Hello,

We hire out inspection equipment to surveyors, utilities and universities, and we need a small tracked robot platform to take instruments under floors, through plant rooms and across rough yards. Hirers throw things into vans and bring them back muddy. We would take 100 a year.

It must carry 13 kg on its back and run 3 hours on a charge at an average draw of 70 W. It should reach 7 km/h, climb a 20° ramp fully loaded, turn on the spot in a 900 mm passage and clear debris 35 mm high. Ready to run, it may weigh 18 kg at most. One person must be able to pick it up with one hand, and it has to fit our transport case, which is 720 x 540 x 200 mm inside. Empty, it must survive a 600 mm drop onto concrete, landing on its tracks.

The operator drives it over 2.4 GHz Wi-Fi and is often out of sight, so he needs a live picture, also in the dark, and the machine's position and heading. If the link fails, it must stop. It works from -10 to 40 °C, in rain and on wet ground; please aim for IP54.

We already own chargers that give 25.2 V at 2 A, with a round two-pin plug for a 16 mm threaded panel socket. A machine that comes back in the evening should be full by morning. Our technicians must be able to change a track on site with hand tools, without opening the hull.

We can pay about 6,500 euros each, and nothing separately for tooling.

I understand you have a general workshop for welding, machining, sheet metal and 3D printing, and regular suppliers for castings, rubber and plastic mouldings, extrusions, heat treatment, coating and circuit boards.

Regards,
Purchasing, equipment hire

**Design reasoning**

**What rough hire means in newtons**

The rated mass is 13.5 kg. My sum of the pieces comes to about 15.5 kg, so I size the drop with that: 15.5 x 9.81 x 0.6 = 91 J. If the wheels land alone, each takes a quarter. With an estimated 6 mm of give in the track, the peak is 2 x 22.8 / 0.006 = 7,600 N a wheel. Landing flat, I allow 3,300 N a roller. Three rollers on two posts then give about 5,000 N a post.

Springs would soften this. With 20 mm more travel the wheel load falls to about 1,750 N. But every wheel would need a pivot and a spring, and the track's tension would change with each bump. To keep the price down, the running gear is rigid and its supports are strong.

**Width decides where the motors go**

The case allows 540 mm. Two 63.5 mm tracks, 8 mm from a 327 mm hull, make 470 mm. Each gearmotor with its encoder is 168.5 mm long, and half the hull's inside is only 153.5 mm. Motors lying side by side with a belt stage would fit, but add shafts and pulleys. Instead each gearbox reaches through its side plate into a flanged housing, its face 8.5 mm outside the wall. Both motors then lie tail to tail on the rear axle's line, with 7 mm between the encoders. The battery in the nose partly balances them.

**Speed and turning pull the gear ratio apart**

The sprocket has 38 teeth of 12.7 mm, so 290 rpm gives 8.4 km/h at 24 V, and 7.8 km/h at the pack's 22.2 V. The 7 km/h target needs 242 rpm, which leaves little room for a slower gearbox.

On the 20° ramp, 28.5 kg laden needs 28.5 x 9.81 x sin 20° = 96 N, or 3.7 N m a sprocket at the 76.8 mm pitch radius. A laden turn on paving, with friction of 0.6, needs 0.6 x 280 x 0.464 / 4 = 19.5 N m about the middle. Over 406.5 mm between the tracks' middles that is again about 3.7 N m a sprocket. The 19:1 gearmotor gives 6.4 N m at its peak but only 0.83 N m continuously. Climbs and turns are therefore short-time duty, and each motor carries a thermistor.

**Keeping the drop out of the gearbox**

A sprocket mounted straight on the gearbox's 12 mm shaft would put 7,600 N about 31 mm from the gearbox's face. That is about 1,400 MPa, and the shaft would bend. So the housing runs on as a hollow nose, and the sprocket hub turns on it on four 6805 bearings, almost exactly under the track's middle. At the innermost bearing the nose is 25 mm outside and 21 mm inside: 7,600 x 14.5 / 766 = 144 MPa, against about 275 MPa yield for 6061-T6.

The drive shaft then carries torque and keeps the sprocket on, but takes none of the drop. An Oldham coupling inside the nose lets it stand 0.5 mm off the gearbox's axis, and float in the coupling keeps side thrust out of the gearbox.

**A track without a mould**

A moulded rubber track needs a mould, and 200 tracks a year with no tooling money will not carry one. I buy endless H-section timing belts, polyurethane on steel cords, with 37 cleats and guide lugs welded on. With 111 belt teeth and 38 on each wheel, the axles stand 463.55 mm apart.

Each wheel is a pair of 10 mm acetal discs, milled from plate, with a 25 mm gap. The lugs, 24 mm wide at the root, run in that gap and keep the track on. Two dowels a wheel carry the torque and hold both discs' teeth in phase.

**An idler that slackens the track**

The 8 mm lugs must ride over both wheels when a track is changed. That takes 2π x 8 = 50 mm of belt, and the idler's 26 mm of backward travel frees 52 mm. Its axle sits in a block that slides on the outside of the side plate on two dowels. A jack screw tensions it and two M6 screws clamp it. The clamps are reached through the wheel's windows and enter closed nuts, so the hull stays shut.

The axle is hollow 420 stainless, hardened and tempered. In the drop it sees 7,600 x 23.75 / 566 = about 320 MPa where its 19 mm collar begins. That is more than 6061 would stand.

**Holding the track between the wheels**

Three waisted acetal rollers a side, 111 mm apart, press on the belt's teeth and let the lugs pass. Their pins stand in two 4 mm sheet rails under two round posts. A nut on a pin's inner end would stand 6 mm outside the track and hang to 27 mm, in the way of debris. So a countersunk M5 screw, flush with the inner rail, holds each pin, and the pin's head is only 1.5 mm thick. Both end within the track's width. In the drop the screw carries half a roller's load, 1,650 / 14.2 = 116 MPa in shear. A post in 6061 sees about 160 MPa where its second flat begins. Behind each post the side plate keeps its full 10 mm from floor to top rim. Only at the right front post does the switch cut into that metal, and a frame round the switch carries the load on.

**Two plates and four sheets make the hull**

A welded tub would distort, and the housings' 56 mm seats would still need machining afterwards. Cast sides need two patterns. I mill both side plates from 10 mm 6061, pocketed to a 2 mm web with 6.5 mm corners for a stout cutter. They carry the running gear, the battery and the payload's beams. Lid, bottom and ends are 2 mm 5052, laser-cut and bent, with open corners and no welds. The belly is 46 mm above the ground.

Two 28 mm deep beams under the lid take the payload to the side plates. With all 128 N in the middle of one, its web sees 128 x 307 / 4 / 196 = 50 MPa.

The top plate has no fixings for a load, so four closed M6 nuts sit in the lid behind it, 176 x 104 mm apart, around the rear beam. On the ramp the load pulls 128 x sin 20° = 44 N along the lid. With its middle 150 mm up, that lifts two nuts with 44 x 150 / 104 / 2 = 32 N each. The lower two are pressed down with the same 32 N and a quarter of the weight, 128 x cos 20° / 4 = 30 N, so with 62 N each. The 2 mm lid then sees about 3 x 62 / (2π x 2²) x 6 = 44 MPa, against about 160 MPa yield. A load up to 300 mm wide lies flat between the lid's screws if it ends behind the top plate, 69 mm ahead of the nuts' middle. Any other needs 35 mm feet, as the tracks stand 26 mm above the lid.

Housings, hubs and posts are turned from 6061 and finished by milling or drilling. Roller pins are free-cutting 303. Foam gaskets, O-rings and bonded seals close the hull.

**Power, sight and wiring**

The 25.2 V chargers fix six lithium cells in series. A 10 Ah pack holds 222 Wh, which is 3.2 hours at 70 W, and refills in a little over 5 hours at 2 A. A rotary switch selects charge, off or run. It lies inside the right track, where no hand should go while the machine moves. So a red emergency button stands on the rear panel, between the tracks and 26 mm short of their ends. It breaks the current to both motors' relays, which take the motors off the driver and short them.

The network camera looks out between two LED lamps. The GPS receiver sits under a plastic window in the top plate, with the inertial unit behind it. Router, camera, sensors, switch, gearmotors and bearings are bought; the driver, power and controller boards are ours. The battery's leads run along the right wall, signals and the lamps' leads along the left. No lead crosses a turning joint. Loops in the sensors' leads let the lid rise before they are unplugged.

**From bench to finished machine**

Each side plate is completed on the bench with drive, idler and bogie, then screwed to the bottom cover. The tracks go on with the idlers backed off. Cradle, electronics tray, beams and battery follow from above, then the ends, then the lid. The bearings go into hubs warmed to 100 °C.

**Check against the brief**

- Payload of 13 kg: met on strength, 50 MPa in a beam and about 44 MPa in the lid round the load's nuts, where 5052 yields at about 160. Four closed nuts in the lid hold the load on the ramp with 32 N each, clear of the tracks and the GPS window. How they and the lid stand jolts on rough ground is to be tested.
- Running time: not shown. Three hours at 70 W take 210 of the pack's 222 Wh, which leaves only 5% for what the protection board holds back, even in a new, warm pack. An aged or cold pack is to be tested. One that has lost 6% falls short, so a larger pack is needed, sized by that test.
- Speed: 7.8 km/h at 22.2 V and the motors' rated torque, which is 2 x 0.83 / 0.0768 = 21.6 N of pull. Whether the tracks run that lightly with a full load is to be tested.
- 20° ramp, laden: met on torque, 3.7 of 6.4 N m, or 4.0 if the changes bring the machine to 18 kg, for short climbs only. How long the motors stand it, and the grip on a wet ramp, are to be tested.
- Turning: met, 794 mm across the corners.
- Debris: met over the full 343 mm between the tracks, with 43.8 mm under the belly screws' heads.
- Mass: met, at the rated 13.5 kg and at my 15.5 kg sum; to be weighed. The brakes, larger pack and other changes must fit in the 2.5 kg left below 18 kg.
- Case: met, 640 x 484 x 176 mm. The sprocket bosses stand about 7 mm outside the tracks and will meet walls first.
- One-hand lift: provided, by a handle on the left wall that lies inside the track's outline; the room for a gloved hand is to be tested.
- 600 mm drop: to be tested. I estimate up to 270 MPa in the side plates' corners, close to yield. Brakes and a larger pack add load, so these corners need more metal, sized for the new mass.
- Picture, lights and heading: provided; Wi-Fi range, and the compass near motors and steel loads, to be tested.
- Position: provided outdoors, unless a metal load covers the window. Missed indoors, where the GPS receiver has no signal and only the encoders and the inertial unit can estimate it. The software for that isn't shown yet. The receiver's lead goes to the network module, not the controller, so how the last GPS position enters the estimate is to be worked out, and the drift is to be tested. The buyer must say how much drift is allowed.
- Stop on a lost link: partly missed. Relays short the motors, which slows the machine, but without a holding brake it creeps on a slope. The emergency button works the same relays, so it doesn't hold the machine on a slope either. Each motor needs a brake that closes without power and holds 6 N m at the sprocket, 1.5 times the ramp's pull at 18 kg plus payload, which is 6 / 19 = 0.32 N m ahead of the gearbox; its place is to be worked out, with only 7 mm between the encoders.
- -10 to 40 °C and IP54: to be tested. The bearings' press fits last to about 60 °C.
- Chargers and overnight charging: met, with the pack above 0 °C.
- Track change: not shown, as 52 mm freed against 50 mm needed leaves less than 2 mm of belt to spare for all tolerances; to be tried. If the lugs bind, the block needs longer slots and the jack lug a place further back.
- Price: not costed; to be worked out against the 6,500 euros before release, brakes and larger pack included. Bought belts, rigid running gear and pieces without moulds serve it, at 100 a year.

**Open points**

The model that follows doesn't have the brakes, the larger pack and the stronger corners yet. Release waits for all of them, and for the position software, the costing and the tests named above.

design.py (build123d, millimetres) builds the pieces and their assembly, and ends with product, the parts list, where each made piece names the folder of its shop programs. Its other words: bodies: what moves as one, the first standing still; joins: how the copies of a body hold; joints: a tree, each at 0 in the pose drawn; holds_by: the pair that keeps a setting, or hand, or load; couples: gears, screws, belts and cables; rolls: how it runs on the floor; cables: drawn only; order: each copy with the way it comes from, and how far; show: about six seconds of the product at work; along: threaded on before the wire is fixed; carries: the load of its use; yearly: how many are made in a year; spec: the ratings, loads, sizes and flows of such a product; drives: what moves each axis; tools: tool points with their payload. Part 1 of 3:

FILE: design.py
"""Tracked platform. The nose points to -y; the robot's own left is +x."""

import functools
import math

from build123d import *


LEFT, RIGHT = 1, -1
SIDES = (LEFT, RIGHT)
UP = (Align.CENTER, Align.CENTER, Align.MIN)
DOWN = (Align.CENTER, Align.CENTER, Align.MAX)
PITCH = {2.5: 0.45, 3: 0.5, 4: 0.7, 5: 0.8, 6: 1, 10: 1.5}
CLEAR = {2.5: 2.9, 3: 3.4, 4: 4.5, 5: 5.5, 6: 6.6, 10: 11}
CLINCH_HOLE = {3: 4.2, 4: 5.4}
STANDOFF_HOLE = {3: 4.2, 4: 7.1}
LEAD_IN = 0.5
BONDED_T = 1  # bonded seals under screws that pass through the hull
SLIP, PRESS = 0.04, 0.028  # a slip fit's clearance, off the shaft; a bearing's interference in aluminium (N7 to P7), which lasts to about 60 C

# Track: an endless timing belt 555H (ISO 5296), sold with a cleat and a guide lug welded on at every third tooth
WIDTH, HEIGHT = 470, 176
TRACK_W = 63.5
TOOTH_PITCH, TOOTH_H, TOOTH_TIP, FLANK = 12.7, 2.3, 4.4, 20
CORD_DEPTH = 0.7  # from the land between the teeth to the steel cords, which are not drawn
TRACK_TEETH, WHEEL_TEETH, CLEAT_EVERY = 111, 38, 3
CLEAT_H, CLEAT_ROOT, CLEAT_TIP = 9, 4, 3
GUIDE_H, GUIDE_ROOT, GUIDE_TIP = 8, (8, 24), (4, 18)  # tapered lugs that lead in between the discs
FIRST_CLEAT = -10.5  # along the cords, forward from the top of the sprocket
AXLE_Z = HEIGHT / 2
TRACK_X = (WIDTH - TRACK_W) / 2
PITCH_R = WHEEL_TEETH * TOOTH_PITCH / (2 * math.pi)
DISC_R = PITCH_R - CORD_DEPTH
BACK_R = AXLE_Z - CLEAT_H
WHEELBASE = (TRACK_TEETH - WHEEL_TEETH) * TOOTH_PITCH / 2
AXLE_Y = WHEELBASE / 2
TOOTH_ANGLE = 360 / WHEEL_TEETH
CLEAT_ANGLE = math.degrees(FIRST_CLEAT / PITCH_R)
SPROCKET_TURN = {RIGHT: 90 + CLEAT_ANGLE, LEFT: 90 - CLEAT_ANGLE - TOOTH_ANGLE}  # the left track lies the other way up
IDLER_TURN = {side: turn - side * TOOTH_ANGLE / 2 for side, turn in SPROCKET_TURN.items()}

# Toothed discs: ISO 5294 section H grooves
DISC_T, DISC_GAP = 10, 25
GROOVE_H, GROOVE_FLOOR, GROOVE_R, TIP_R = 3.05, 4.2, 2.1, 1
WINDOWS, WINDOW_APEX, WINDOW_BASE, WINDOW_R = 8, 20, 58, 4.5
SPOKE_ANGLE = 180 / WINDOWS
DISC_SCREWS, DISC_DOWELS = 4, 2  # the dowels are 19 teeth apart, so a disc fits only in phase
DOWEL_D, DOWEL_L, DOWEL_END, REAM_SHORT = 4, 40, 0.5, 0.6  # blind holes in both discs shut them in
DOWEL_HOLE = (DOWEL_L - DISC_GAP) / 2 + DOWEL_END
INSERT_D, INSERT_L, INSERT_HOLE_L = 4, 6, 6.5  # brass threads in the outer discs
DISC_RECESS, DISC_COUNTERBORE, DISC_WASHER_T = 2, 9.5, 0.8
WHEEL_W = 2 * DISC_T + DISC_GAP
DOWEL_AT = (WHEEL_W - DOWEL_L) / 2
WHEEL_X = TRACK_X - WHEEL_W / 2  # the inner disc's inner face

# Hull
HULL_W, HULL_L, HULL_H = 327, 568, 104
HULL_Y, HULL_Z = -18, 98  # its middle
SHEET, BEND_R = 2, 2
BEVEL, LIP, FLANGE = 9, 12.7, 15.8
WALL_X = HULL_W / 2
NOSE_Y, TAIL_Y = HULL_Y - HULL_L / 2, HULL_Y + HULL_L / 2
BOTTOM_Z, TOP_Z = HULL_Z - HULL_H / 2, HULL_Z + HULL_H / 2
FLOOR_Z = BOTTOM_Z + SHEET
PLATE_T, PLATE_WEB, PLATE_RIM, PLATE_RIB, POCKET_R = 10, 2, 5, 10, 6.5  # pockets
BUTTRESS_FOOT, BUTTRESS_KNEE, BUTTRESS_HEAD = 46, 80, 20  # full thickness from each bogie post up to the top rim
PLATE_L, PLATE_H = HULL_L - 2 * SHEET, HULL_H - 2 * SHEET
PLATE_BEVEL = BEVEL - SHEET * (2 - math.sqrt(2))
PLATE_CORNER_R = 2.5
INSIDE_X = WALL_X - PLATE_T
SCREW_X, SCREW_PITCH = 159, 110
SCREW_YS = [k * SCREW_PITCH for k in range(-2, 3)]  # from the hull's middle
BELLY_APART = 12  # more screws hold the bottom cover where the wheels and the posts prise the side plates off it
FRONT_SCREW_Z, REAR_SCREW_Z = 25, 31  # above and below the hull's middle
EDGE_THREAD, FACE_THREAD = 7.5, 7.6
STRIP_W, STRIP_T, STRIP_FITTED, STRIP_OUT = 11, 2, 1.4, 0.7  # closed-cell foam between each lip and the panel's flange
STRIP_SPACER = 7  # a washer in the foam keeps the middle screw from crushing it
PANEL_CORNER = PLATE_H / 2 - PLATE_BEVEL - SHEET - STRIP_FITTED * math.sqrt(2)  # where a panel's face and flange would meet
PANEL_EAR, FLANGE_W = 41, 2 * INSIDE_X - 0.6
RELIEF_W, RELIEF_END = 2, 36  # bend reliefs at the panels' corners
GASKET_T, GASKET_W, REBATE, REBATE_T = 3, 2.5, 1.8, 2  # the foam stands proud of its rebate and shuts the flanges' ends
BEAM_H, BEAM_FLANGE, BEAM_TAB, BEAM_CORNER = 28, 8, 29, 5  # two beams under the lid take the payload to the side plates
BEAM_REACH, BEAM_SCREWS = 22.5, (13, 23)  # the screws, from the beam's web and below the lid
BEAM_RIBS = (HULL_Y + SCREW_YS[1], HULL_Y + SCREW_YS[2])
SPAN = 2 * INSIDE_X - 0.1  # of what is screwed between the side plates

# Front panel, lamps and camera
PORT_D, PORT_PITCH, PORT_UP, LAMP_SCREWS = 25, 51, 17, 36
LAMP_W, LAMP_H, LAMP_L, LAMP_R = 34, 43, 20, 4
LAMP_BEVEL = 2  # on the short front edges, to clear the panel's bend
LAMP_WINDOW_D, LAMP_WINDOW_T, LAMP_BORE, LAMP_DEPTH = 29.2, 2, 23, 17
LAMP_WIRE, LAMP_WIRE_AT, LAMP_WIRE_L = 8, 10.5, 8  # plug and lead pass beside the lamp's board
LAMP_THREAD, LAMP_ORING = 7, 26  # the ring seals between window and panel
BEZEL_D, BEZEL_BORE, BEZEL_NOSE, BEZEL_FLANGE, BEZEL_L = 24.5, 17, 1, 30, 5
GLASS_D, GLASS_T, GLASS_AT = 20, 2, 1
CAMERA_W, CAMERA_L, CAMERA_LENS, CAMERA_BACK, CAMERA_SCREWS = 42, 26, 6, 36, 28
THIN, THIN_R = 1.5, 1.5  # inner sheet work
BRACKET_H, BRACKET_CROWN, BRACKET_W, BRACKET_SCREW, BRACKET_WIRE = 40, 56, 134, (10, 14), 12

# Top plate and what hangs under it
TOP_W, TOP_L, TOP_T, TOP_R, TOP_Y = 122, 88, 3, 4, -109
TOP_SCREWS, PILLAR_GRID = (102, 70), (79, 21)
LOAD_Y, LOAD_GRID = 4, (176, 104)  # closed M6 nuts in the lid hold the payload, around the rear cross beam
GPS_Y, GPS_OPENING, GPS_WINDOW = -98, 52, 58
PILLAR_L, PILLAR_FLATS, SHELF_W, SHELF_FRONT, SHELF_REAR = 20, 7, 94, 34, 74
GPS_D, GPS_H = 61, 19.5
IMU_SIZE, IMU_BEHIND, IMU_SCREWS = (40, 26, 12), 56, 30
SENSOR_SOCKET, SENSOR_SOCKET_UP, GPS_SOCKET_TURN = (12, 6), 6, 135  # a keyed socket in each sensor's side
TOP_GASKET_T, TOP_GASKET_FITTED = 1, 0.8
TOP_PLATE_Z = TOP_Z + TOP_GASKET_FITTED
SHELF_Z = TOP_Z - 2 * SHEET - PILLAR_L

# Gearmotor, 52 mm planetary, 19:1
MOTOR_D, GEARBOX_L, CAN_L, ENCODER_D, ENCODER_L = 52, 68.5, 82, 38, 18
MOTOR_PILOT, MOTOR_PILOT_H, MOTOR_PCD, MOTOR_SHAFT, MOTOR_SHAFT_L = 28, 2, 42, 12, 22
CARRIER_D, CARRIER_T, CARRIER_AT = 26, 4, 12  # the planet carrier keeps the shaft in the gearbox; the gears are not drawn
MOTOR_PEAK_AMPS, BATTERY_VOLTS = 16, 22.2
KEY_W, KEY_L, KEY_SEAT, KEY_AT, KEYWAY_R = 4, 16, 2.5, 12.5, 7.8  # DIN 6885
PROBE_X, PROBE_SIZE = 75, (8, 12, 4)

# Drive housing, measured outward from the side plate
# Every wheel turns on a row of four sealed C3 bearings under the track's middle, rated 10 kN static together; they go into a hub warmed to 100 C
BEARINGS = {"6805": (25, 37, 7, 28.8), "6903": (17, 30, 7, 21.2)}  # bore, outside, width, inner ring
NOSE_BEARING, IDLER_BEARING, BEARING_ROW = BEARINGS["6805"], BEARINGS["6903"], 4
SEAT_PLAY = 0.02  # the ring that stands is a slip fit; the ring that turns is pressed, and shut in by the inner disc
SEAL_D, SEAL_W, SEAL_OVER = 18, 4, 0.2
HOUSING_D, HOUSING_FLATS, HOUSING_FLANGE, HOUSING_BOLTS = 80, 64, 9, (30, 63)
SPIGOT_D, SPIGOT_PLAY, SPIGOT_L, CUP_D, CUP_BORE, CUP_L = 56, 0.1, 3, 60, 52.5, 16
NOSE_ROOT, NOSE_BORE, NOSE_LIP = 29, 21, 13
ORING_D, ORING_CORD, ORING_GROOVE_W, ORING_GROOVE_H = 58, 1.5, 2.1, 1.15
GEARBOX_AT, PILOT_DEPTH = 8.5, 2.3
WHEEL_AT = WHEEL_X - WALL_X
WHEEL_BEARING_AT = WHEEL_AT + DISC_T - DISC_RECESS  # the innermost bearing of each wheel
NOSE_L = WHEEL_BEARING_AT + BEARING_ROW * NOSE_BEARING[2]
SEAL_AT = NOSE_L - SEAL_W

# Oldham coupling inside the nose: the shaft is carried by the sprocket alone, and may stand 0.5 off the gearbox's axis
COUPLING_D, COUPLING_AT, COUPLING_SET_SCREW = 20, 11, 4
COUPLING_L = GEARBOX_AT + MOTOR_SHAFT_L - COUPLING_AT  # the hub is set with its shoulder flush with the end of the gearbox's shaft
TONGUE_W, TONGUE_H, TONGUE_PLAY = 6, 3.5, 0.05
SLIDER_D, SLIDER_L, SLIDER_FLOAT = 19.6, 9, 0.45  # the float at each end keeps the sprocket's side thrust out of the gearbox
SHAFT_D, SHAFT_HEAD_T, SHAFT_THREAD = 12, 3, 10
THRUST_D, THRUST_T, THRUST_FLOAT = 18, 1, 0.1  # between the shaft's head and the nose's lip: it keeps the sprocket on
SLIDER_AT = COUPLING_AT + COUPLING_L + SLIDER_FLOAT
SHAFT_AT = SLIDER_AT + SLIDER_L + SLIDER_FLOAT - TONGUE_H
THRUST_AT = SHAFT_AT + TONGUE_H + SHAFT_HEAD_T
LIP_AT = THRUST_AT + THRUST_T + THRUST_FLOAT

# Sprocket hub, measured outward from the inner disc's inner face
BOSS_D, BOSS_L, CROSS_AT, CROSS_MOUTH, CROSS_SEAT = 42, 16, 53, 9, 17
END_BORE, END_DEPTH, END_FLOAT, END_WASHER_T = 17, 3.6, 0.2, 1.2  # the end screw's washer bears on the shaft
HUB_D, HUB_RELIEF, HUB_GAP, HUB_KEY_AT = 58, 34, 0.8, 48.3  # the bore's floor runs clear of the nose and the inner rings
HUB_BORE_L = NOSE_L - WHEEL_AT + HUB_GAP
SPROCKET_BOLTS = (50, SPOKE_ANGLE)  # the circle of screws and dowels, and the first screw's angle
SPROCKET_HOLE, SPROCKET_HEADS, SET_SCREW_L = 33, 5.5, 10  # the inner disc's bore and its counterbores' depth
HUB_L = WHEEL_W + BOSS_L
SHAFT_X = WALL_X + SHAFT_AT
SHAFT_L = WHEEL_X + HUB_L - END_DEPTH + END_FLOAT - SHAFT_X
SHAFT_KEY_AT = WHEEL_X + HUB_KEY_AT - SHAFT_X

# Idler and its tensioner, which is set and clamped from outside, through the wheel's windows
IDLER_HOLE, IDLER_PCD = 16, 30
IDLER_HUB_D, IDLER_BORE, IDLER_HEADS, IDLER_BOLTS = 46, 26, 3.8, (38, 2 * SPOKE_ANGLE)
IDLER_WASHER_D, IDLER_RELIEF = 20, (22, 1)  # the end screw's washer lies captive behind the outer disc
IDLER_SEAT = BEARING_ROW * IDLER_BEARING[2]
IDLER_HUB_L = DISC_GAP + 2 * DISC_RECESS
IDLER_HUB_X = WALL_X + WHEEL_BEARING_AT
TENSION_SLACK, TENSION_TAKE_UP = 26, 5  # backed off, the idler frees 52 of track; its lugs need 50 to pass over both wheels
BLOCK_L, BLOCK_H, BLOCK_T, BLOCK_R, BLOCK_FORK, BLOCK_DIMPLE = 74, 78, 14, 8, (32, 38), 1.5
BLOCK_AXLE = 17  # the axle, behind the block's middle
CLAMP_AHEAD, CLAMP_APART, CLAMP_HOLE, CLAMP_RECESS, CLAMP_RECESS_H, CLAMP_WASHER_T = 18, 58, 6.4, 13, 6.5, 1.6
CLAMP_NUT_HOLE, CLAMP_NUT_SHANK = 8.8, 1.5  # closed clinch nuts keep the hull sealed
BLOCK_PIN_D, BLOCK_PIN_L, BLOCK_PIN_OUT = 6, 12, 5  # two dowels in the wall, over and under the axle, run in the block's slots and take the wheel's load
LUG_L, LUG_HEIGHT, LUG_T, LUG_BEHIND, LUG_SCREWS, LUG_THREAD, JACK_L, JACK_OUT = 10, 30, 10, 52, 19, 7.1, 45, 5.5
AXLE_HEAD, AXLE_HEAD_T, AXLE_SHANK, AXLE_OVER, AXLE_THREAD = 32, 4, 20, 0.03, 12.5  # the head is trapped between block and wall
AXLE_COLLAR, AXLE_HOLLOW = 19, (12, 35)
AXLE_END = WHEEL_BEARING_AT + IDLER_SEAT  # from the wall

# Bogie
ROLLER_D, ROLLER_WAIST, ROLLER_BORE, ROLLER_PITCH = 38, 20, 12, 111
ROLLER_YS = (-ROLLER_PITCH, 0, ROLLER_PITCH)
ROLLER_Z = AXLE_Z - DISC_R + TOOTH_H + ROLLER_D / 2
BOGIE_T, BOGIE_BEND, BOGIE_W, BOGIE_H, BOGIE_L, RAIL_H, RAIL_R, STRAP_W = 4, 4, 60, 33, 254, 24.5, 4, 30
POST_Y, POST_Z, POST_D, POST_L, POST_FLATS = 70, 60, 25, 63.5, 14
POST_ROUND_TOP, POST_ROUND_UNDER, POST_SCREWS = 17, 10, 22
POST_SPIGOT, POST_SPIGOT_L, POST_THREAD, STRAP_THREAD = 16, 5, 20.5, 8.2  # one M10 screw at 55 N m draws each post onto the wall
POST_ORING, POST_GROOVE_D, POST_GROOVE_AT = 13.5, 13.7, 1.2  # seals the spigot
TAB_L = BOGIE_W / 2 - 0.2  # each strap is two tabs that meet under its post
BOGIE_Z = POST_Z - POST_FLATS / 2
PIN_D, PIN_HEAD, PIN_HEAD_T, PIN_THREAD = 10, 16, 1.5, 13  # the head and the flush screw end within the track's width
PIN_COLLAR, PIN_COLLAR_L, PIN_FLAT = 13, BOGIE_T - 0.2, 5.2  # the flat sits in the outer rail and holds the pin against its screw
PIN_L = BOGIE_W - BOGIE_T
RAIL_PLAY = 0.3
RAIL_HOLES = ((CLEAR[5], None), (PIN_COLLAR + RAIL_PLAY, PIN_FLAT + RAIL_PLAY / 2))  # inner rail, outer rail: diameter and flat
BUSH_L, BUSH_FLANGE, BUSH_FLANGE_T, BUSH_OVER = 10, 18, 1, 0.04
ROLLER_FLOAT = 0.25  # between each bush and its washer, and as much again to the rail

# Fittings on the walls
HANDLE_Y, HANDLE_Z, HANDLE_L, HANDLE_OUT, HANDLE_H = -18, 106, 134, 48, 25
HANDLE_BAR, HANDLE_CORNER, HANDLE_R, HANDLE_EDGE, HANDLE_THREAD = 14, 12, 10, 1.5, 21
SWITCH_Y, SWITCH_Z, SWITCH_PLATE, SWITCH_PLATE_T, SWITCH_SCREWS, SWITCH_HOLE = -50, 112, 48, 5, 36, 10
SWITCH_BODY, SWITCH_POCKET, SWITCH_DEPTH, SWITCH_STUD, SWITCH_THREAD = 43, 46, 37, 4, 12.5
SWITCH_TERMINALS = {"common": (0, -12), "run": (-12, 8), "charge": (12, 8)}
CHARGE_Y, CHARGE_Z, CHARGE_HOLE, CHARGE_PINS = -98, 112, 16.2, 7.6  # GX16 panel socket
ANTENNA_X, ANTENNA_UP, ANTENNA_HOLE, ANTENNA_H = 99, 28, 6.5, 25  # RP-SMA bulkhead
STOP_X, STOP_UP, STOP_HOLE, STOP_HEAD, STOP_OUT, STOP_DEPTH = 50, 26, 16.2, 29, 28, 30  # emergency button, over the left motor
CLIP_Z, CLIP_OUT = 82, 8
BEAM_CLIP_X, LOOP_X = 80, (65, 112)  # the leads to the lid are clipped to the rear cross beam, and lie in loops ahead of it

# Battery and tray
BATTERY_SIZE, BATTERY_Y, BATTERY_PLUG, BATTERY_PLUG_L = (168, 68, 56), -202, (-50, 31), 8
PAD_T, PAD_FITTED, PAD_SIZE = 3, 2, (150, 62)  # above and below: the box's nuts clamp the pack between these
BUFFER_FITTED, BUFFER_SIZE = 2.8, (50, 15)  # at the sides: these only steady it, so that the box lifts off by hand
BOX_L, BOX_W = [size + 2 * (BUFFER_FITTED + THIN) for size in BATTERY_SIZE[:2]]
BOX_H = BATTERY_SIZE[2] + 2 * PAD_FITTED + THIN
BOX_SKIRT, BOX_FOOT, BOX_CORNER, BOX_STUDS = 22, 22, 4, (196, 44)
CRADLE_W, CRADLE_H, CRADLE_END, CRADLE_CORNER, CRADLE_SCREWS, CRADLE_SCREW_H = 80, 28, 18, 5, 52, 11
CRADLE_Z = FLOOR_Z + 8  # it hangs between the side plates, clear of dents in the belly
BOX_Z = CRADLE_Z + SHEET
TRAY_W, TRAY_L, TRAY_Y, TRAY_R, STANDOFF_L = 232, 320, 20, 8, 8
TRAY_POST_X, TRAY_POST_YS = 106, (-131, -10, 171)
TRAY_Z = BOTTOM_Z + STANDOFF_L
DECK_Z, BOARD_Z = TRAY_Z + THIN, TRAY_Z + STANDOFF_L
BOARD_T, BOARD_R, BOARD_HOLE, BOARD_INSET, TRAY_WINDOW_INSET = 1.6, 3, 3.2, 4.5, 11
TRAY_WINDOWS = [((62, -85), (58, 44)), ((46, -34), (96, 26)), ((-88, -56), (26, 68)), ((-36, -84), (52, 18)), ((-90, 130), (22, 56)), ((90, 130), (22, 56))]  # middle and size
BOARDS = {  # middle on the hull's plan, size, and the middles of the sockets
    "driver": ((0, 132), (150, 88), {"battery": (-54, -36), "power": (-25, -38), "control": (56, -38), "left": (41.5, 39), "right": (-32.5, 39), "stop": (50, 39)}),
    "power": ((-68, 45), (90, 66), {"in": (-20, 26), "control": (38, 12), "router": (26, -27), "camera": (-2, -27), "network": (12, -27)}),
    "control": ((60, 45), (100, 70), {"power": (-44, 12), "driver": (-25, 29), "right encoder": (-4, 29), "left encoder": (10, 29), "right probe": (23, 29), "left probe": (34, 29),
                                      "network": (-30, -29), "imu": (-12, -29), "right lamp": (20, -29), "left lamp": (32, -29)}),
}
UNITS = {  # middle on the hull's plan, size, and the two screws' distance along x
    "router": ((62, -85), (100, 66, 24), 80),
    "network": ((-40, -45), (60, 44, 20), 44),
    "fuse": ((-85, -112), (54, 20, 12), 24),
    "charge fuse": ((-17, -112), (54, 20, 12), 24),
}
SOCKET_H, FUSE_TERMINALS = 4, 42
PORTS = {
    "router": {"power": (-38, 22), "network": (-38, 0), "camera": (-10, -22), "antenna": (38, 22)},
    "network": {"power": (-16, 13), "control": (18, 13), "router": (18, -12), "gps": (-16, -12)},
}


# ---------------------------------------------------------------- features that many pieces share

def drill(d, depth):
    """A hole down from each current location."""
    Cylinder(d / 2, depth, align=DOWN, mode=Mode.SUBTRACT)


def pilot_depth(m, depth):
    return depth + 1.6 * PITCH[m]


def tap(m, depth):
    """A blind thread down from each current location, with its pilot hole."""
    drill(m, depth)
    drill(m - PITCH[m], pilot_depth(m, depth))


def dowel_hole(d=DOWEL_D, depth=DOWEL_HOLE):
    """A blind reamed hole down from each current location."""
    drill(d, depth)
    drill(d - 0.2, depth + REAM_SHORT)


def rims(builder, *places):
    """The round edges at these (diameter, z)."""
    rounds = builder.edges().filter_by(GeomType.CIRCLE)
    return [e for d, z in places for e in rounds if abs(2 * e.radius - d) < 0.01 and (e.arc_center - Vector(0, 0, z)).length < 0.01]


def stepped(start, *steps):
    """Half the section of a round piece, from z = start through steps of (diameter, end)."""
    points = [(0, start)]
    for d, end in steps:
        points += [(d / 2, points[-1][1]), (d / 2, end)]
    with BuildSketch(Plane.XZ) as section:
        Polygon(*points, (0, steps[-1][1]), align=None)
    return section.sketch


def ring_groove(d, z):
    """The plan of the face groove for an O-ring of inner diameter d."""
    with BuildSketch(Plane.XY.offset(z)) as groove:
        Circle(d / 2 + ORING_GROOVE_W)
        Circle(d / 2, mode=Mode.SUBTRACT)
    return groove.sketch


def folded(plane, t, r, *points):
    """The section of a sheet t thick, bent with inner radius r along a middle line."""
    with BuildSketch(plane) as section:
        with BuildLine():
            FilletPolyline(*points, radius=r + t / 2)
        trace(line_width=t)
    return section.sketch


def tray_section(span, lip):
    """A sheet with both ends turned up 45 degrees; span and lip are outside sizes."""
    setback = SHEET / 2 * math.tan(math.radians(22.5))
    corner, rise = span / 2 - setback, (lip - setback) * math.sqrt(0.5)
    return folded(Plane.YZ, SHEET, BEND_R, (-corner - rise, SHEET / 2 + rise), (-corner, SHEET / 2), (corner, SHEET / 2), (corner + rise, SHEET / 2 + rise))


def grid(size, at=(0, 0)):
    return [(at[0] + i * size[0] / 2, at[1] + j * size[1] / 2) for i in (-1, 1) for j in (-1, 1)]


def facing(at, way):
    return Plane(origin=at, z_dir=way).location


def flipped(x, y, z):
    return Location((x, y, z), (0, 180, 0))


# ---------------------------------------------------------------- hull

def plate_outline(inset=0.0):
    with BuildSketch() as outline:
        Rectangle(PLATE_L - 2 * inset, PLATE_H - 2 * inset)
        chamfer(outline.vertices(), PLATE_BEVEL - inset * (2 - math.sqrt(2)))
        fillet(outline.vertices(), PLATE_CORNER_R - inset)
    return outline.sketch


def on_plate(side, y, z):
    """A place on a side plate, as seen from inside the hull."""
    return (-side * (y - HULL_Y), z - HULL_Z)


def patch(front, rear, low, high):
    return [(front, low), (rear, low), (rear, high), (front, high)]


def buttress(post, head):
    """From the floor under a post to the lid."""
    foot, top = BUTTRESS_FOOT / 2, BUTTRESS_HEAD / 2
    return [(post - foot, FLOOR_Z), (post + foot, FLOOR_Z), (post + foot, BUTTRESS_KNEE), (head + top, TOP_Z), (head - top, TOP_Z), (post - foot, BUTTRESS_KNEE)]


def plate_pockets(side):
    """Five bays between the ribs that take the covers' screws, with the metal left under the tensioner, the cradle, the posts and the handle."""
    ribs, clamps, lug = [HULL_Y + y for y in SCREW_YS], -AXLE_Y - CLAMP_AHEAD, -AXLE_Y + LUG_BEHIND
    low, high = FLOOR_Z + PLATE_RIM, FLOOR_Z + PLATE_H - PLATE_RIM
    bays = [(NOSE_Y + 16, clamps - 8), (BATTERY_Y - CRADLE_SCREWS / 2 + 6, ribs[1] - PLATE_RIB / 2), *[(a + PLATE_RIB / 2, b - PLATE_RIB / 2) for a, b in zip(ribs[1:], ribs[2:])]]
    pads = [patch(lug - 7, lug + 11, FLOOR_Z, AXLE_Z + 16), buttress(-POST_Y, -POST_Y), buttress(POST_Y, ribs[3] - PLATE_RIB / 2)]
    if side == LEFT:
        pads.append(patch(HANDLE_Y + HANDLE_L / 2 - HANDLE_BAR, ribs[3], HANDLE_Z - HANDLE_BAR / 2, HANDLE_Z + HANDLE_BAR / 2))
        cleared = []
    else:  # the switch cuts into the front buttress, so a frame round it reaches to the next rib
        pads.append(patch(-POST_Y, ribs[2] + PLATE_RIB, FLOOR_Z, TOP_Z))
        cleared = [patch(SWITCH_Y - SWITCH_POCKET / 2, SWITCH_Y + SWITCH_POCKET / 2, SWITCH_Z - SWITCH_POCKET / 2, high)]
    with BuildSketch(Plane.XY.offset(PLATE_T)) as pockets:
        for shapes, mode in (([patch(*bay, low, high) for bay in bays], Mode.ADD), (pads, Mode.SUBTRACT), (cleared, Mode.ADD)):
            for corners in shapes:
                Polygon(*[on_plate(side, *p) for p in corners[::-side]], align=None, mode=mode)
        fillet(pockets.vertices(), POCKET_R)
    return pockets.sketch


def belly_ys():
    """The bottom cover's extra screws: under the idler, beside the posts and under the sprocket."""
    return [HULL_Y + SCREW_YS[0] + BELLY_APART, -POST_Y - BELLY_APART, -POST_Y + BELLY_APART, POST_Y - BELLY_APART, AXLE_Y]


def plate_holes(side):
    """Through holes of a side plate, by diameter."""
    holes = {CLEAR[4]: grid(HOUSING_BOLTS, (AXLE_Y, AXLE_Z)), CLAMP_HOLE: [(-AXLE_Y - CLAMP_AHEAD, AXLE_Z + k * CLAMP_APART / 2) for k in (-1, 1)],
             CLEAR[10]: [(k * POST_Y, POST_Z) for k in (-1, 1)], SPIGOT_D: [(AXLE_Y, AXLE_Z)]}
    if side == LEFT:
        holes[CLEAR[6]] = [(HANDLE_Y + k * (HANDLE_L - HANDLE_BAR) / 2, HANDLE_Z) for k in (-1, 1)]
    else:
        holes[CLEAR[4]] += grid((SWITCH_SCREWS, SWITCH_SCREWS), (SWITCH_Y, SWITCH_Z))
        holes |= {SWITCH_HOLE: [(SWITCH_Y, SWITCH_Z)], CHARGE_HOLE: [(CHARGE_Y, CHARGE_Z)]}
    return {d: [on_plate(side, *p) for p in places] for d, places in holes.items()}


def plate_edge_holes(side):
    """Where the covers' screws enter a side plate's edges."""
    z, u, v = WALL_X - SCREW_X, PLATE_L / 2, PLATE_H / 2
    return ([facing((y, k * v, z), (0, k, 0)) for k in (-1, 1) for y in SCREW_YS]
            + [facing((*on_plate(side, y, FLOOR_Z), z), (0, -1, 0)) for y in belly_ys()]
            + [facing((i * (u - PLATE_BEVEL / 2), k * (v - PLATE_BEVEL / 2), z), (i, k, 0)) for i in (-1, 1) for k in (-1, 1)]
            + [facing((i * u, k * up, z), (i, 0, 0)) for i, up in ((side, FRONT_SCREW_Z), (-side, REAR_SCREW_Z)) for k in (-1, 1)])


def post_seats(side):
    return [flipped(x, y, 0) for x, y in plate_holes(side)[CLEAR[10]]]


def block_pins(side):
    """Blind reamed holes in the outer face."""
    return [flipped(*on_plate(side, -AXLE_Y, AXLE_Z + k * CLAMP_APART / 2), 0) for k in (-1, 1)]


def cradle_screws():
    """(y, z) on each side plate."""
    return [(BATTERY_Y + k * CRADLE_SCREWS / 2, CRADLE_Z + CRADLE_SCREW_H) for k in (-1, 1)]


def beam_screws():
    """(y, z) on each side plate."""
    return [(y, TOP_Z - SHEET - down) for y in BEAM_RIBS for down in BEAM_SCREWS]


def plate_threads(side):
    """Blind threads in the inner face."""
    return [on_plate(side, *p) for p in cradle_screws() + beam_screws()]


def lug_threads(side):
    """Blind threads in the outer face."""
    return [flipped(*on_plate(side, -AXLE_Y + LUG_BEHIND, AXLE_Z + up), 0) for _, up in lug_screws()]


def side_plate(side):
    with BuildPart() as plate:
        extrude(plate_outline(), PLATE_T - REBATE_T)
        extrude(plate_outline(REBATE), PLATE_T)
        extrude(plate_pockets(side), PLATE_WEB - PLATE_T, mode=Mode.SUBTRACT)
        for d, places in plate_holes(side).items():
            with Locations(*places):
                Hole(d / 2)
        with Locations(*post_seats(side)):
            CounterSinkHole(POST_SPIGOT / 2, POST_SPIGOT / 2 + LEAD_IN, POST_SPIGOT_L + LEAD_IN, 90)
        with Locations(*block_pins(side)):
            dowel_hole(BLOCK_PIN_D, BLOCK_PIN_L - BLOCK_PIN_OUT)
        with Locations(*[(x, y, PLATE_T) for x, y in plate_holes(side)[CLAMP_HOLE]]):
            drill(CLAMP_NUT_HOLE, CLAMP_NUT_SHANK)
        with Locations(*[(x, y, PLATE_T) for x, y in plate_threads(side)]):
            tap(4, FACE_THREAD)
        with Locations(*lug_threads(side)):
            tap(4, LUG_THREAD)
        with Locations(*plate_edge_holes(side)):
            tap(4, EDGE_THREAD)
    return plate.part


def make_left_side_plate():
    return side_plate(LEFT)


def make_right_side_plate():
    return side_plate(RIGHT)


def make_side_gasket():
    with BuildPart() as gasket:
        extrude(plate_outline(REBATE - GASKET_W), GASKET_T)
        extrude(plate_outline(REBATE), GASKET_T, mode=Mode.SUBTRACT)
    return gasket.part


def make_lip_gasket():
    with BuildPart() as strip:
        with Locations((0, STRIP_OUT)):
            Box(FLANGE_W, STRIP_W, STRIP_T, align=UP)
        Hole(STRIP_SPACER / 2)
    return strip.part


def make_cross_beam():
    """Its web's back on y = 0 and its flange's top on z = 0; the tabs point the other way from the flange."""
    end, middle = (SPAN - THIN) / 2, THIN / 2
    with BuildPart() as beam:
        extrude(folded(Plane.YZ, THIN, THIN_R, (middle, -BEAM_H), (middle, -middle), (THIN - BEAM_FLANGE, -middle)), SPAN / 2 - BEAM_CORNER, both=True)
        extrude(folded(Plane.XY.offset(-BEAM_H), THIN, THIN_R, (-end, BEAM_TAB), (-end, middle), (end, middle), (end, BEAM_TAB)), BEAM_H - BEAM_CORNER, dir=(0, 0, 1))
        with Locations(*[facing((0, BEAM_REACH, -down), (1, 0, 0)) for down in BEAM_SCREWS]):
            Hole(CLEAR[4] / 2)
    return beam.part


def lip_holes():
    """The three screws in each lip of a cover, on its outer face."""
    y, z = (PLATE_L - PLATE_BEVEL + SHEET * math.sqrt(2)) / 2, SHEET + (PLATE_BEVEL - SHEET * math.sqrt(2)) / 2
    return [facing((x, k * y, z), (0, k, -1)) for k in (-1, 1) for x in (-SCREW_X, 0, SCREW_X)]


def cover_screws():
    return [flipped(k * SCREW_X, y, 0) for k in (-1, 1) for y in SCREW_YS] + lip_holes()


@functools.cache
def cover():
    with BuildPart() as sheet:
        extrude(tray_section(HULL_L - 2 * BEVEL, LIP), WALL_X, both=True)
        with Locations(*cover_screws()):
            drill(CLEAR[4], SHEET)
    return sheet.part


def make_lid():
    with BuildPart() as lid:
        add(cover())
        with Locations(*grid(LOAD_GRID, (0, LOAD_Y - HULL_Y))):
            Hole(CLAMP_NUT_HOLE / 2)
        with Locations(*grid(TOP_SCREWS, (0, TOP_Y - HULL_Y))):
            Hole(CLINCH_HOLE[4] / 2)
        with Locations((0, GPS_Y - HULL_Y)):
            Hole(GPS_WINDOW / 2)
            with Locations(*grid(PILLAR_GRID)):
                Hole(CLEAR[4] / 2)
    return lid.part


def tray_posts():
    return [(s * TRAY_POST_X, y) for s in SIDES for y in TRAY_POST_YS]


def belly_screws():
    return [flipped(s * SCREW_X, y - HULL_Y, 0) for s in SIDES for y in belly_ys()]


def make_bottom_cover():
    with BuildPart() as bottom:
        add(cover())
        with Locations(*[(x, y - HULL_Y) for x, y in tray_posts()]):
            Hole(STANDOFF_HOLE[4] / 2)
        with Locations(*belly_screws()):
            drill(CLEAR[4], SHEET)
    return bottom.part


def flange_holes():
    """Where the lips' middle screws enter a panel's flanges."""
    return [facing((0, k * (PLATE_H - PLATE_BEVEL) / 2, SHEET + PLATE_BEVEL / 2), (0, k, -1)) * Pos(0, 0, -STRIP_FITTED) for k in (-1, 1)]


def panel(screw_z):
    with BuildPart() as sheet:
        extrude(tray_section(2 * PANEL_CORNER, FLANGE), FLANGE_W / 2, both=True)
        with BuildSketch():
            with Locations(*[(k * (WALL_X + FLANGE_W / 2) / 2, 0) for k in (-1, 1)]):
                Rectangle(WALL_X - FLANGE_W / 2, 2 * PANEL_EAR)
            with Locations(*grid((FLANGE_W + RELIEF_W, RELIEF_END + PANEL_EAR))):
                Rectangle(RELIEF_W, PANEL_EAR - RELIEF_END, mode=Mode.SUBTRACT)
        extrude(amount=SHEET)
        with Locations(*grid((2 * SCREW_X, 2 * screw_z))):
            Hole(CLEAR[4] / 2)
        with Locations(*flange_holes()):
            drill(CLINCH_HOLE[4], SHEET)
    return sheet.part


def lamp_screws():
    return grid((2 * PORT_PITCH, LAMP_SCREWS), (0, PORT_UP))


def make_front_panel():
    with BuildPart() as front:
        add(panel(FRONT_SCREW_Z))
        with Locations(*[(k * PORT_PITCH, PORT_UP) for k in (-1, 0, 1)]):
            Hole(PORT_D / 2)
        with Locations(*[flipped(x, y, 0) for x, y in lamp_screws()]):
            drill(CLEAR[2.5], SHEET)
    return front.part


def make_rear_panel():
    with BuildPart() as rear:
        add(panel(REAR_SCREW_Z))
        with Locations((STOP_X, STOP_UP)):
            Hole(STOP_HOLE / 2)
        with Locations((ANTENNA_X, ANTENNA_UP)):
            Hole(ANTENNA_HOLE / 2)
    return rear.part


def top_layer(t, inset, opening):
    with BuildPart() as layer:
        with BuildSketch():
            RectangleRounded(TOP_W - 2 * inset, TOP_L - 2 * inset, TOP_R - inset)
        extrude(amount=t)
        with Locations(*grid(TOP_SCREWS), *grid(PILLAR_GRID, (0, GPS_Y - TOP_Y))):
            Hole(CLEAR[4] / 2)
        with Locations((0, GPS_Y - TOP_Y)):
            Hole(opening / 2)
    return layer.part


def make_top_plate():
    return top_layer(TOP_T, 0, GPS_OPENING)


def make_top_gasket():
    return top_layer(TOP_GASKET_T, 1, GPS_WINDOW)


def make_gps_window():
    with BuildPart() as window:
        Cylinder(GPS_WINDOW / 2 - 0.25, SHEET, align=UP)
    return window.part


def shelf_screws():
    return [(0, 0), *[(k * IMU_SCREWS / 2, IMU_BEHIND) for k in (-1, 1)]]


def make_sensor_shelf():
    with BuildPart() as shelf:
        with BuildSketch():
            with Locations((0, (SHELF_REAR - SHELF_FRONT) / 2)):
                RectangleRounded(SHELF_W, SHELF_FRONT + SHELF_REAR, TRAY_R)
        extrude(amount=SHEET)
        with Locations(*grid(PILLAR_GRID)):
            Hole(CLEAR[4] / 2)
        with Locations(*shelf_screws()):
            Hole(CLEAR[3] / 2)
    return shelf.part


def handle_holes():
    return [facing((k * (HANDLE_L - HANDLE_BAR) / 2, 0, HANDLE_H / 2), (0, -1, 0)) for k in (-1, 1)]


def make_handle():
    with BuildPart() as handle:
        with BuildSketch() as plan:
            Rectangle(HANDLE_L, HANDLE_OUT, align=(Align.CENTER, Align.MIN))
            chamfer(plan.vertices().group_by(Axis.Y)[-1], HANDLE_CORNER)
            fillet([v for v in plan.vertices() if v.Y > 0], 2 * HANDLE_EDGE)
            RectangleRounded(HANDLE_L - 2 * HANDLE_BAR, 2 * (HANDLE_OUT - HANDLE_BAR), HANDLE_R, mode=Mode.SUBTRACT)
        extrude(amount=HANDLE_H)
        chamfer([e for level in (0, -1) for e in handle.edges().group_by(Axis.Z)[level] if e.center().Y > 0.1], HANDLE_EDGE)
        with Locations(*handle_holes()):
            tap(6, HANDLE_THREAD)
    return handle.part


# ---------------------------------------------------------------- lamps and camera

def lamp_back_holes():
    return [(BRACKET_SCREW[0], k * BRACKET_SCREW[1]) for k in (-1, 1)]


def make_lamp_housing():
    with BuildPart() as housing:
        with BuildSketch():
            RectangleRounded(LAMP_W, LAMP_H, LAMP_R)
        extrude(amount=LAMP_L)
        with BuildSketch(Plane.YZ) as side:
            Rectangle(LAMP_H, LAMP_L, align=(Align.CENTER, Align.MIN))
            chamfer(side.vertices().group_by(Axis.Y)[0], LAMP_BEVEL)
        extrude(amount=LAMP_W, both=True, mode=Mode.INTERSECT)
        revolve(stepped(0, (LAMP_WINDOW_D, ORING_GROOVE_H + LAMP_WINDOW_T), (LAMP_BORE, LAMP_DEPTH)), Axis.Z, mode=Mode.SUBTRACT)
        with Locations((-LAMP_WIRE_AT, 0, LAMP_L)):
            drill(LAMP_WIRE, LAMP_WIRE_L)
        with Locations(*[flipped(0, k * LAMP_SCREWS / 2, 0) for k in (-1, 1)]):
            tap(2.5, LAMP_THREAD)
        with Locations(*[(x, y, LAMP_L) for x, y in lamp_back_holes()]):
            tap(3, EDGE_THREAD)
    return housing.part


def make_lamp_window():
    with BuildPart() as window:
        Cylinder(LAMP_WINDOW_D / 2 - 0.2, LAMP_WINDOW_T, align=UP)
    return window.part


def make_camera_bezel():
    with BuildPart() as bezel:
        revolve(stepped(-BEZEL_NOSE, (BEZEL_D, 0), (BEZEL_FLANGE, BEZEL_L)), Axis.Z)
        revolve(stepped(-BEZEL_NOSE, (BEZEL_BORE, GLASS_AT), (GLASS_D + 1, BEZEL_L)), Axis.Z, mode=Mode.SUBTRACT)
        chamfer(rims(bezel, (BEZEL_D, -BEZEL_NOSE), (BEZEL_FLANGE, BEZEL_L), (GLASS_D + 1, BEZEL_L)), LEAD_IN)
    return bezel.part


def bracket_screws():
    return [(k * (PORT_PITCH + x), y) for k in (-1, 1) for x, y in lamp_back_holes()]


def make_camera_bracket():
    crown, wall = CAMERA_BACK - LAMP_L + THIN / 2, (BRACKET_CROWN - THIN) / 2
    with BuildPart() as bracket:
        extrude(folded(Plane.XZ, THIN, THIN_R, (-BRACKET_W / 2, THIN / 2), (-wall, THIN / 2), (-wall, crown), (wall, crown), (wall, THIN / 2), (BRACKET_W / 2, THIN / 2)), BRACKET_H / 2, both=True)
        with Locations(*bracket_screws(), *[(k * CAMERA_SCREWS / 2, 0) for k in (-1, 1)]):
            Hole(CLEAR[3] / 2)
        with Locations(*[(k * (PORT_PITCH - LAMP_WIRE_AT), 0) for k in (-1, 1)]):
            Hole(BRACKET_WIRE / 2)
    return bracket.part


# ---------------------------------------------------------------- track and wheels

def along_track(s):
    """The place s along the cords, forward from the top of the sprocket; its y points out of the loop."""
    half = WHEELBASE + math.pi * PITCH_R
    lap, s = divmod(s % (2 * half), half)
    turn = math.degrees(max(s - WHEELBASE, 0) / PITCH_R)
    return Rot(0, 0, 180 * lap) * Pos(AXLE_Y - min(s, WHEELBASE), 0) * Rot(0, 0, turn) * Pos(0, PITCH_R)


def wedge(root, root_w, tip, tip_w):
    """A tooth from y = root to y = tip, at each current location."""
    corners = [(-root_w / 2, root), (root_w / 2, root), (tip_w / 2, tip), (-tip_w / 2, tip)]
    Polygon(*(corners if tip > root else corners[::-1]), align=None)


def guide_lug():
    with BuildPart() as lug:
        for depth, size in ((0, GUIDE_ROOT), (CORD_DEPTH + GUIDE_H, GUIDE_TIP)):
            with BuildSketch(Plane.XZ.offset(depth)):
                Rectangle(*size)
        loft(ruled=True)
    return lug.part


def make_track():
    teeth = [along_track(FIRST_CLEAT + k * TOOTH_PITCH) for k in range(TRACK_TEETH)]
    depth, lug = CORD_DEPTH + TOOTH_H, guide_lug()
    with BuildPart() as track:
        with BuildSketch():
            SlotCenterToCenter(WHEELBASE, 2 * BACK_R)
            SlotCenterToCenter(WHEELBASE, 2 * DISC_R, mode=Mode.SUBTRACT)
            with Locations(*teeth):
                wedge(0, TOOTH_TIP + 2 * depth * math.tan(math.radians(FLANK)), -depth, TOOTH_TIP)
            with Locations(*teeth[::CLEAT_EVERY]):
                wedge(1, CLEAT_ROOT, AXLE_Z - PITCH_R, CLEAT_TIP)
        extrude(amount=TRACK_W / 2, both=True)
        with Locations(*teeth[::CLEAT_EVERY]):
            add(lug)
    return track.part


@functools.cache
def toothed_disc():
    floor, slope = DISC_R - GROOVE_H, math.tan(math.radians(FLANK))
    half = (WINDOW_BASE - WINDOW_APEX) * math.tan(math.radians(SPOKE_ANGLE))
    with BuildPart() as disc:
        with BuildSketch() as face:
            Circle(DISC_R)
            with PolarLocations(floor, WHEEL_TEETH):
                Polygon((0, -GROOVE_FLOOR / 2), (5, -GROOVE_FLOOR / 2 - 5 * slope), (5, GROOVE_FLOOR / 2 + 5 * slope), (0, GROOVE_FLOOR / 2), align=None, mode=Mode.SUBTRACT)
            fillet([v for v in face.vertices() if math.hypot(v.X, v.Y) < floor + 1], GROOVE_R)
            fillet([v for v in face.vertices() if math.hypot(v.X, v.Y) > DISC_R - 0.01], TIP_R)
            with PolarLocations(0, WINDOWS):
                Polygon((WINDOW_APEX, 0), (WINDOW_BASE, -half), (WINDOW_BASE, half), align=None, mode=Mode.SUBTRACT)
            fillet([v for v in face.vertices() if math.hypot(v.X, v.Y) < floor - 1], WINDOW_R)
        extrude(amount=DISC_T)
    return disc.part


def on_circle(pcd, count, first):
    return [(pcd / 2 * math.cos(a), pcd / 2 * math.sin(a)) for a in (math.radians(first + 360 * k / count) for k in range(count))]


def disc_screws(bolts):
    return on_circle(bolts[0], DISC_SCREWS, bolts[1])


def disc_dowels(bolts):
    return on_circle(bolts[0], DISC_DOWELS, bolts[1] + 180 / DISC_SCREWS)


def inner_disc(bore, hub, bolts, heads):
    with BuildPart() as disc:
        add(toothed_disc())
        with Locations((0, 0, DISC_T)):
            CounterBoreHole(bore / 2, hub / 2, DISC_RECESS)
        with Locations(*[flipped(x, y, 0) for x, y in disc_screws(bolts)]):
            drill(CLEAR[3], DISC_T)
            drill(DISC_COUNTERBORE, heads)
        with Locations(*[(x, y, DISC_T) for x, y in disc_dowels(bolts)]):
            dowel_hole()
    return disc.part


def outer_disc(bore, seat, bolts):
    """The hub bears on z = seat."""
    with BuildPart() as disc:
        add(toothed_disc())
        Hole(bore / 2)
        with Locations(*[flipped(x, y, 0) for x, y in disc_screws(bolts)]):
            drill(INSERT_D, seat + INSERT_HOLE_L)
        with Locations(*[flipped(x, y, 0) for x, y in disc_dowels(bolts)]):
            dowel_hole()
    return disc.part


def make_sprocket_inner_disc():
    return inner_disc(SPROCKET_HOLE, HUB_D, SPROCKET_BOLTS, SPROCKET_HEADS)


def make_sprocket_outer_disc():
    return outer_disc(BOSS_D, 0, SPROCKET_BOLTS)


def make_idler_inner_disc():
    return inner_disc(IDLER_BORE, IDLER_HUB_D, IDLER_BOLTS, IDLER_HEADS)


def idler_face_holes():
    return on_circle(IDLER_PCD, 4, SPOKE_ANGLE)


def make_idler_outer_disc():
    with BuildPart() as disc:
        add(outer_disc(IDLER_HOLE, DISC_RECESS, IDLER_BOLTS))
        with Locations(flipped(0, 0, 0)):
            drill(IDLER_HUB_D, DISC_RECESS)
            drill(IDLER_RELIEF[0], DISC_RECESS + IDLER_RELIEF[1])
        with Locations(*idler_face_holes()):
            Hole(CLEAR[3] / 2)
    return disc.part


# ---------------------------------------------------------------- drive

def motor_screws():
    return grid((MOTOR_PCD * math.sqrt(0.5),) * 2)

def housing_blank():
    """The drive housing as it comes off the lathe."""
    journal, pilot, pilot_end = NOSE_BEARING[0] - SEAT_PLAY, MOTOR_PILOT + SLIP, GEARBOX_AT + PILOT_DEPTH
    with BuildPart() as housing:
        revolve(stepped(-SPIGOT_L, (SPIGOT_D - SPIGOT_PLAY, 0), (HOUSING_D, HOUSING_FLANGE), (CUP_D, CUP_L), (NOSE_ROOT, WHEEL_BEARING_AT), (journal, NOSE_L)), Axis.Z)
        revolve(stepped(-SPIGOT_L, (CUP_BORE, GEARBOX_AT), (pilot, pilot_end), (NOSE_BORE, LIP_AT), (NOSE_LIP, SEAL_AT), (SEAL_D, NOSE_L)), Axis.Z, mode=Mode.SUBTRACT)
        chamfer(rims(housing, (SPIGOT_D - SPIGOT_PLAY, -SPIGOT_L), (CUP_BORE, -SPIGOT_L), (HOUSING_D, HOUSING_FLANGE), (CUP_D, CUP_L), (journal, NOSE_L),
                     (pilot, GEARBOX_AT), (NOSE_BORE, pilot_end), (SEAL_D, NOSE_L)), LEAD_IN)
    return housing.part


def make_drive_housing():
    with BuildPart() as housing:
        add(housing_blank())
        Box(HOUSING_FLATS, HOUSING_D + 2, 4 * NOSE_L, mode=Mode.INTERSECT)
        extrude(ring_groove(ORING_D, 0), ORING_GROOVE_H, mode=Mode.SUBTRACT)
        with Locations(*grid(HOUSING_BOLTS)):
            Hole(4 / 2)
        with Locations(*[(x, y, CUP_L) for x, y in motor_screws()]):
            CounterSinkHole(CLEAR[5] / 2, 2.24 * 5 / 2, CUP_L - GEARBOX_AT, 90)
    return housing.part


def key_seat(at):
    """The floor of a key's seat in a 12 mm shaft, with its middle at z = at."""
    return Plane((0, SHAFT_D / 2 - KEY_SEAT, at), (0, 0, 1), (0, 1, 0))


def coupling_blank():
    """The coupling hub as it comes off the lathe."""
    with BuildPart() as hub:
        Cylinder(COUPLING_D / 2, COUPLING_L + TONGUE_H, align=UP)
        Hole(MOTOR_SHAFT / 2)
        chamfer(rims(hub, (COUPLING_D, 0), (MOTOR_SHAFT, 0), (COUPLING_D, COUPLING_L + TONGUE_H)), LEAD_IN)
    return hub.part


def coupling_set_screw():
    """Square to the key, half way along the hub."""
    return facing((MOTOR_SHAFT / 2 + COUPLING_SET_SCREW, 0, COUPLING_L / 2), (1, 0, 0))


def make_coupling_hub():
    """Its tongue lies along x."""
    with BuildPart() as hub:
        add(coupling_blank())
        with Locations(*[(0, k * (TONGUE_W - TONGUE_PLAY + COUPLING_D) / 2, COUPLING_L) for k in (-1, 1)]):
            Box(COUPLING_D, COUPLING_D, TONGUE_H, align=UP, mode=Mode.SUBTRACT)
        Box(KEY_W, KEYWAY_R, COUPLING_L, align=(Align.CENTER, Align.MIN, Align.MIN), mode=Mode.SUBTRACT)
        with Locations(coupling_set_screw()):
            drill(4, COUPLING_D / 2)
    return hub.part


def slider_blank():
    with BuildPart() as slider:
        Cylinder(SLIDER_D / 2, SLIDER_L, align=UP)
    return slider.part


def make_coupling_slider():
    """Two crossed slots, with lead-ins for the tongues."""
    half = TONGUE_W / 2
    with BuildPart() as slider:
        add(slider_blank())
        for face in (Plane((0, 0, 0), (0, 1, 0), (1, 0, 0)), Plane((0, 0, SLIDER_L), (-1, 0, 0), (0, -1, 0))):
            with BuildSketch(face):
                Polygon((0, 0), (half + LEAD_IN, 0), (half, LEAD_IN), (half, TONGUE_H), (0, TONGUE_H), align=None)
                mirror(about=Plane.YZ)
            extrude(amount=SLIDER_D, both=True, mode=Mode.SUBTRACT)
    return slider.part


def shaft_blank():
    """The drive shaft as it comes off the lathe."""
    with BuildPart() as shaft:
        revolve(stepped(0, (COUPLING_D, TONGUE_H + SHAFT_HEAD_T), (SHAFT_D - SLIP, SHAFT_L)), Axis.Z)
        chamfer(rims(shaft, (COUPLING_D, 0), (COUPLING_D, TONGUE_H + SHAFT_HEAD_T), (SHAFT_D - SLIP, SHAFT_L)), LEAD_IN)
    return shaft.part


def make_drive_shaft():
    """Its tongue lies along y."""
    with BuildPart() as shaft:
        add(shaft_blank())
        with Locations(*[(k * (TONGUE_W - TONGUE_PLAY + COUPLING_D) / 2, 0) for k in (-1, 1)]):
            Box(COUPLING_D, COUPLING_D, TONGUE_H, align=UP, mode=Mode.SUBTRACT)
        with BuildSketch(key_seat(SHAFT_KEY_AT)):
            SlotOverall(KEY_L, KEY_W)
        extrude(amount=KEY_W, mode=Mode.SUBTRACT)
        with Locations((0, 0, SHAFT_L)):
            tap(4, SHAFT_THREAD)
    return shaft.part


def make_sprocket_hub():
    start, seat = DISC_T - DISC_RECESS, NOSE_BEARING[1] - PRESS
    with BuildPart() as hub:
        revolve(stepped(start, (HUB_D - SLIP, DISC_T + DISC_GAP), (BOSS_D - SLIP, HUB_L)), Axis.Z)
        revolve(stepped(start, (seat, NOSE_L - WHEEL_AT), (HUB_RELIEF, HUB_BORE_L), (SHAFT_D, HUB_L - END_DEPTH), (END_BORE, HUB_L)), Axis.Z, mode=Mode.SUBTRACT)
        chamfer(rims(hub, (HUB_D - SLIP, start), (HUB_D - SLIP, DISC_T + DISC_GAP), (BOSS_D - SLIP, HUB_L), (SHAFT_D, HUB_BORE_L)), LEAD_IN)
        chamfer(rims(hub, (seat, start)), 0.4)
        with Locations((0, 0, HUB_BORE_L)):
            Box(KEY_W, KEYWAY_R, HUB_L, align=(Align.CENTER, Align.MIN, Align.MIN), mode=Mode.SUBTRACT)
        with Locations(*disc_screws(SPROCKET_BOLTS)):
            Hole(CLEAR[3] / 2)
        with Locations(*disc_dowels(SPROCKET_BOLTS)):
            Hole(DOWEL_D / 2)
        with Locations(facing((0, BOSS_D / 2, CROSS_AT), (0, 1, 0))):
            drill(CROSS_MOUTH, BOSS_D / 2 - CROSS_SEAT)
            drill(6, BOSS_D / 2)
    return hub.part


# ---------------------------------------------------------------- idler

def make_idler_hub():
    seat = IDLER_BEARING[1] - PRESS
    with BuildPart() as hub:
        Cylinder((IDLER_HUB_D - SLIP) / 2, IDLER_HUB_L, align=UP)
        revolve(stepped(0, (seat, IDLER_SEAT), (IDLER_BORE, IDLER_HUB_L)), Axis.Z, mode=Mode.SUBTRACT)
        chamfer(rims(hub, (IDLER_HUB_D - SLIP, 0), (IDLER_HUB_D - SLIP, IDLER_HUB_L), (seat, 0)), 0.4)
        with Locations(*disc_screws(IDLER_BOLTS)):
            Hole(CLEAR[3] / 2)
        with Locations(*disc_dowels(IDLER_BOLTS)):
            Hole(DOWEL_D / 2)
    return hub.part


def make_idler_axle():
    shank, journal, end = AXLE_SHANK + AXLE_OVER, IDLER_BEARING[0] - SEAT_PLAY, AXLE_END - END_FLOAT
    with BuildPart() as axle:
        revolve(stepped(0, (AXLE_HEAD, AXLE_HEAD_T), (shank, BLOCK_T), (AXLE_COLLAR, WHEEL_BEARING_AT), (journal, end)), Axis.Z)
        with Locations((0, 0, BLOCK_T)):
            Cone(shank / 2, AXLE_COLLAR / 2, 4 * LEAD_IN, align=UP)
        chamfer(rims(axle, (AXLE_HEAD, 0), (AXLE_HEAD, AXLE_HEAD_T), (journal, end)), 0.4)
        with Locations((0, 0, end)):
            tap(5, AXLE_THREAD)
        with Locations(flipped(0, 0, 0)):
            drill(*AXLE_HOLLOW)
    return axle.part


def block_slots(width, z=0.0, behind=0.0):
    """The two slots on the clamp screws; they may run on to the rear."""
    length = TENSION_SLACK + TENSION_TAKE_UP + behind
    with BuildSketch(Plane.XY.offset(z)) as slots:
        with Locations(*[(BLOCK_AXLE - CLAMP_AHEAD - TENSION_SLACK + length / 2, k * CLAMP_APART / 2) for k in (-1, 1)]):
            SlotCenterToCenter(length, width)
    return slots.sketch


def make_tension_block():
    with BuildPart() as block:
        with BuildSketch() as plan:
            Rectangle(BLOCK_L, BLOCK_H)
            with Locations((-BLOCK_L / 2, 0)):
                Rectangle(*BLOCK_FORK, align=(Align.MIN, Align.CENTER), mode=Mode.SUBTRACT)
            fillet(plan.vertices(), BLOCK_R)
        extrude(amount=BLOCK_T)
        with Locations(flipped(BLOCK_AXLE, 0, 0)):
            drill(AXLE_HEAD + 0.5, AXLE_HEAD_T)
        with Locations(flipped(BLOCK_AXLE, 0, AXLE_HEAD_T)):
            CounterSinkHole(AXLE_SHANK / 2, AXLE_SHANK / 2 + LEAD_IN, BLOCK_T, 90)
        extrude(block_slots(CLAMP_HOLE), BLOCK_T, mode=Mode.SUBTRACT)
        extrude(block_slots(CLAMP_HOLE, behind=CLAMP_AHEAD), BLOCK_PIN_OUT + LEAD_IN, mode=Mode.SUBTRACT)
        extrude(block_slots(CLAMP_RECESS, BLOCK_T), -CLAMP_RECESS_H, mode=Mode.SUBTRACT)
        with Locations(facing((BLOCK_L / 2, 0, JACK_OUT), (1, 0, 0))):
            drill(CLEAR[5], BLOCK_DIMPLE)
    return block.part


def lug_screws():
    return [(0, k * LUG_SCREWS / 2) for k in (-1, 1)]


def make_jack_lug():
    with BuildPart() as lug:
        with BuildSketch():
            RectangleRounded(LUG_L, LUG_HEIGHT, 2)
        extrude(amount=LUG_T)
        with Locations(*lug_screws()):
            Hole(CLEAR[4] / 2)
        with Locations(facing((0, 0, JACK_OUT), (1, 0, 0))):
            Hole(5 / 2)
    return lug.part


# ---------------------------------------------------------------- bogie

def strap_screws():
    return grid((POST_SCREWS, 2 * POST_Y))


def tab_holes():
    return [((BOGIE_W - POST_SCREWS) / 2, k * POST_Y) for k in (-1, 1)]


def pin_hole(d, flat):
    """A round hole, with a flat on its -x side if one is given."""
    with BuildSketch() as hole:
        Circle(d / 2)
        if flat:
            with Locations((-flat, 0)):
                Rectangle(d, d, align=(Align.MAX, Align.CENTER), mode=Mode.SUBTRACT)
    return hole.sketch
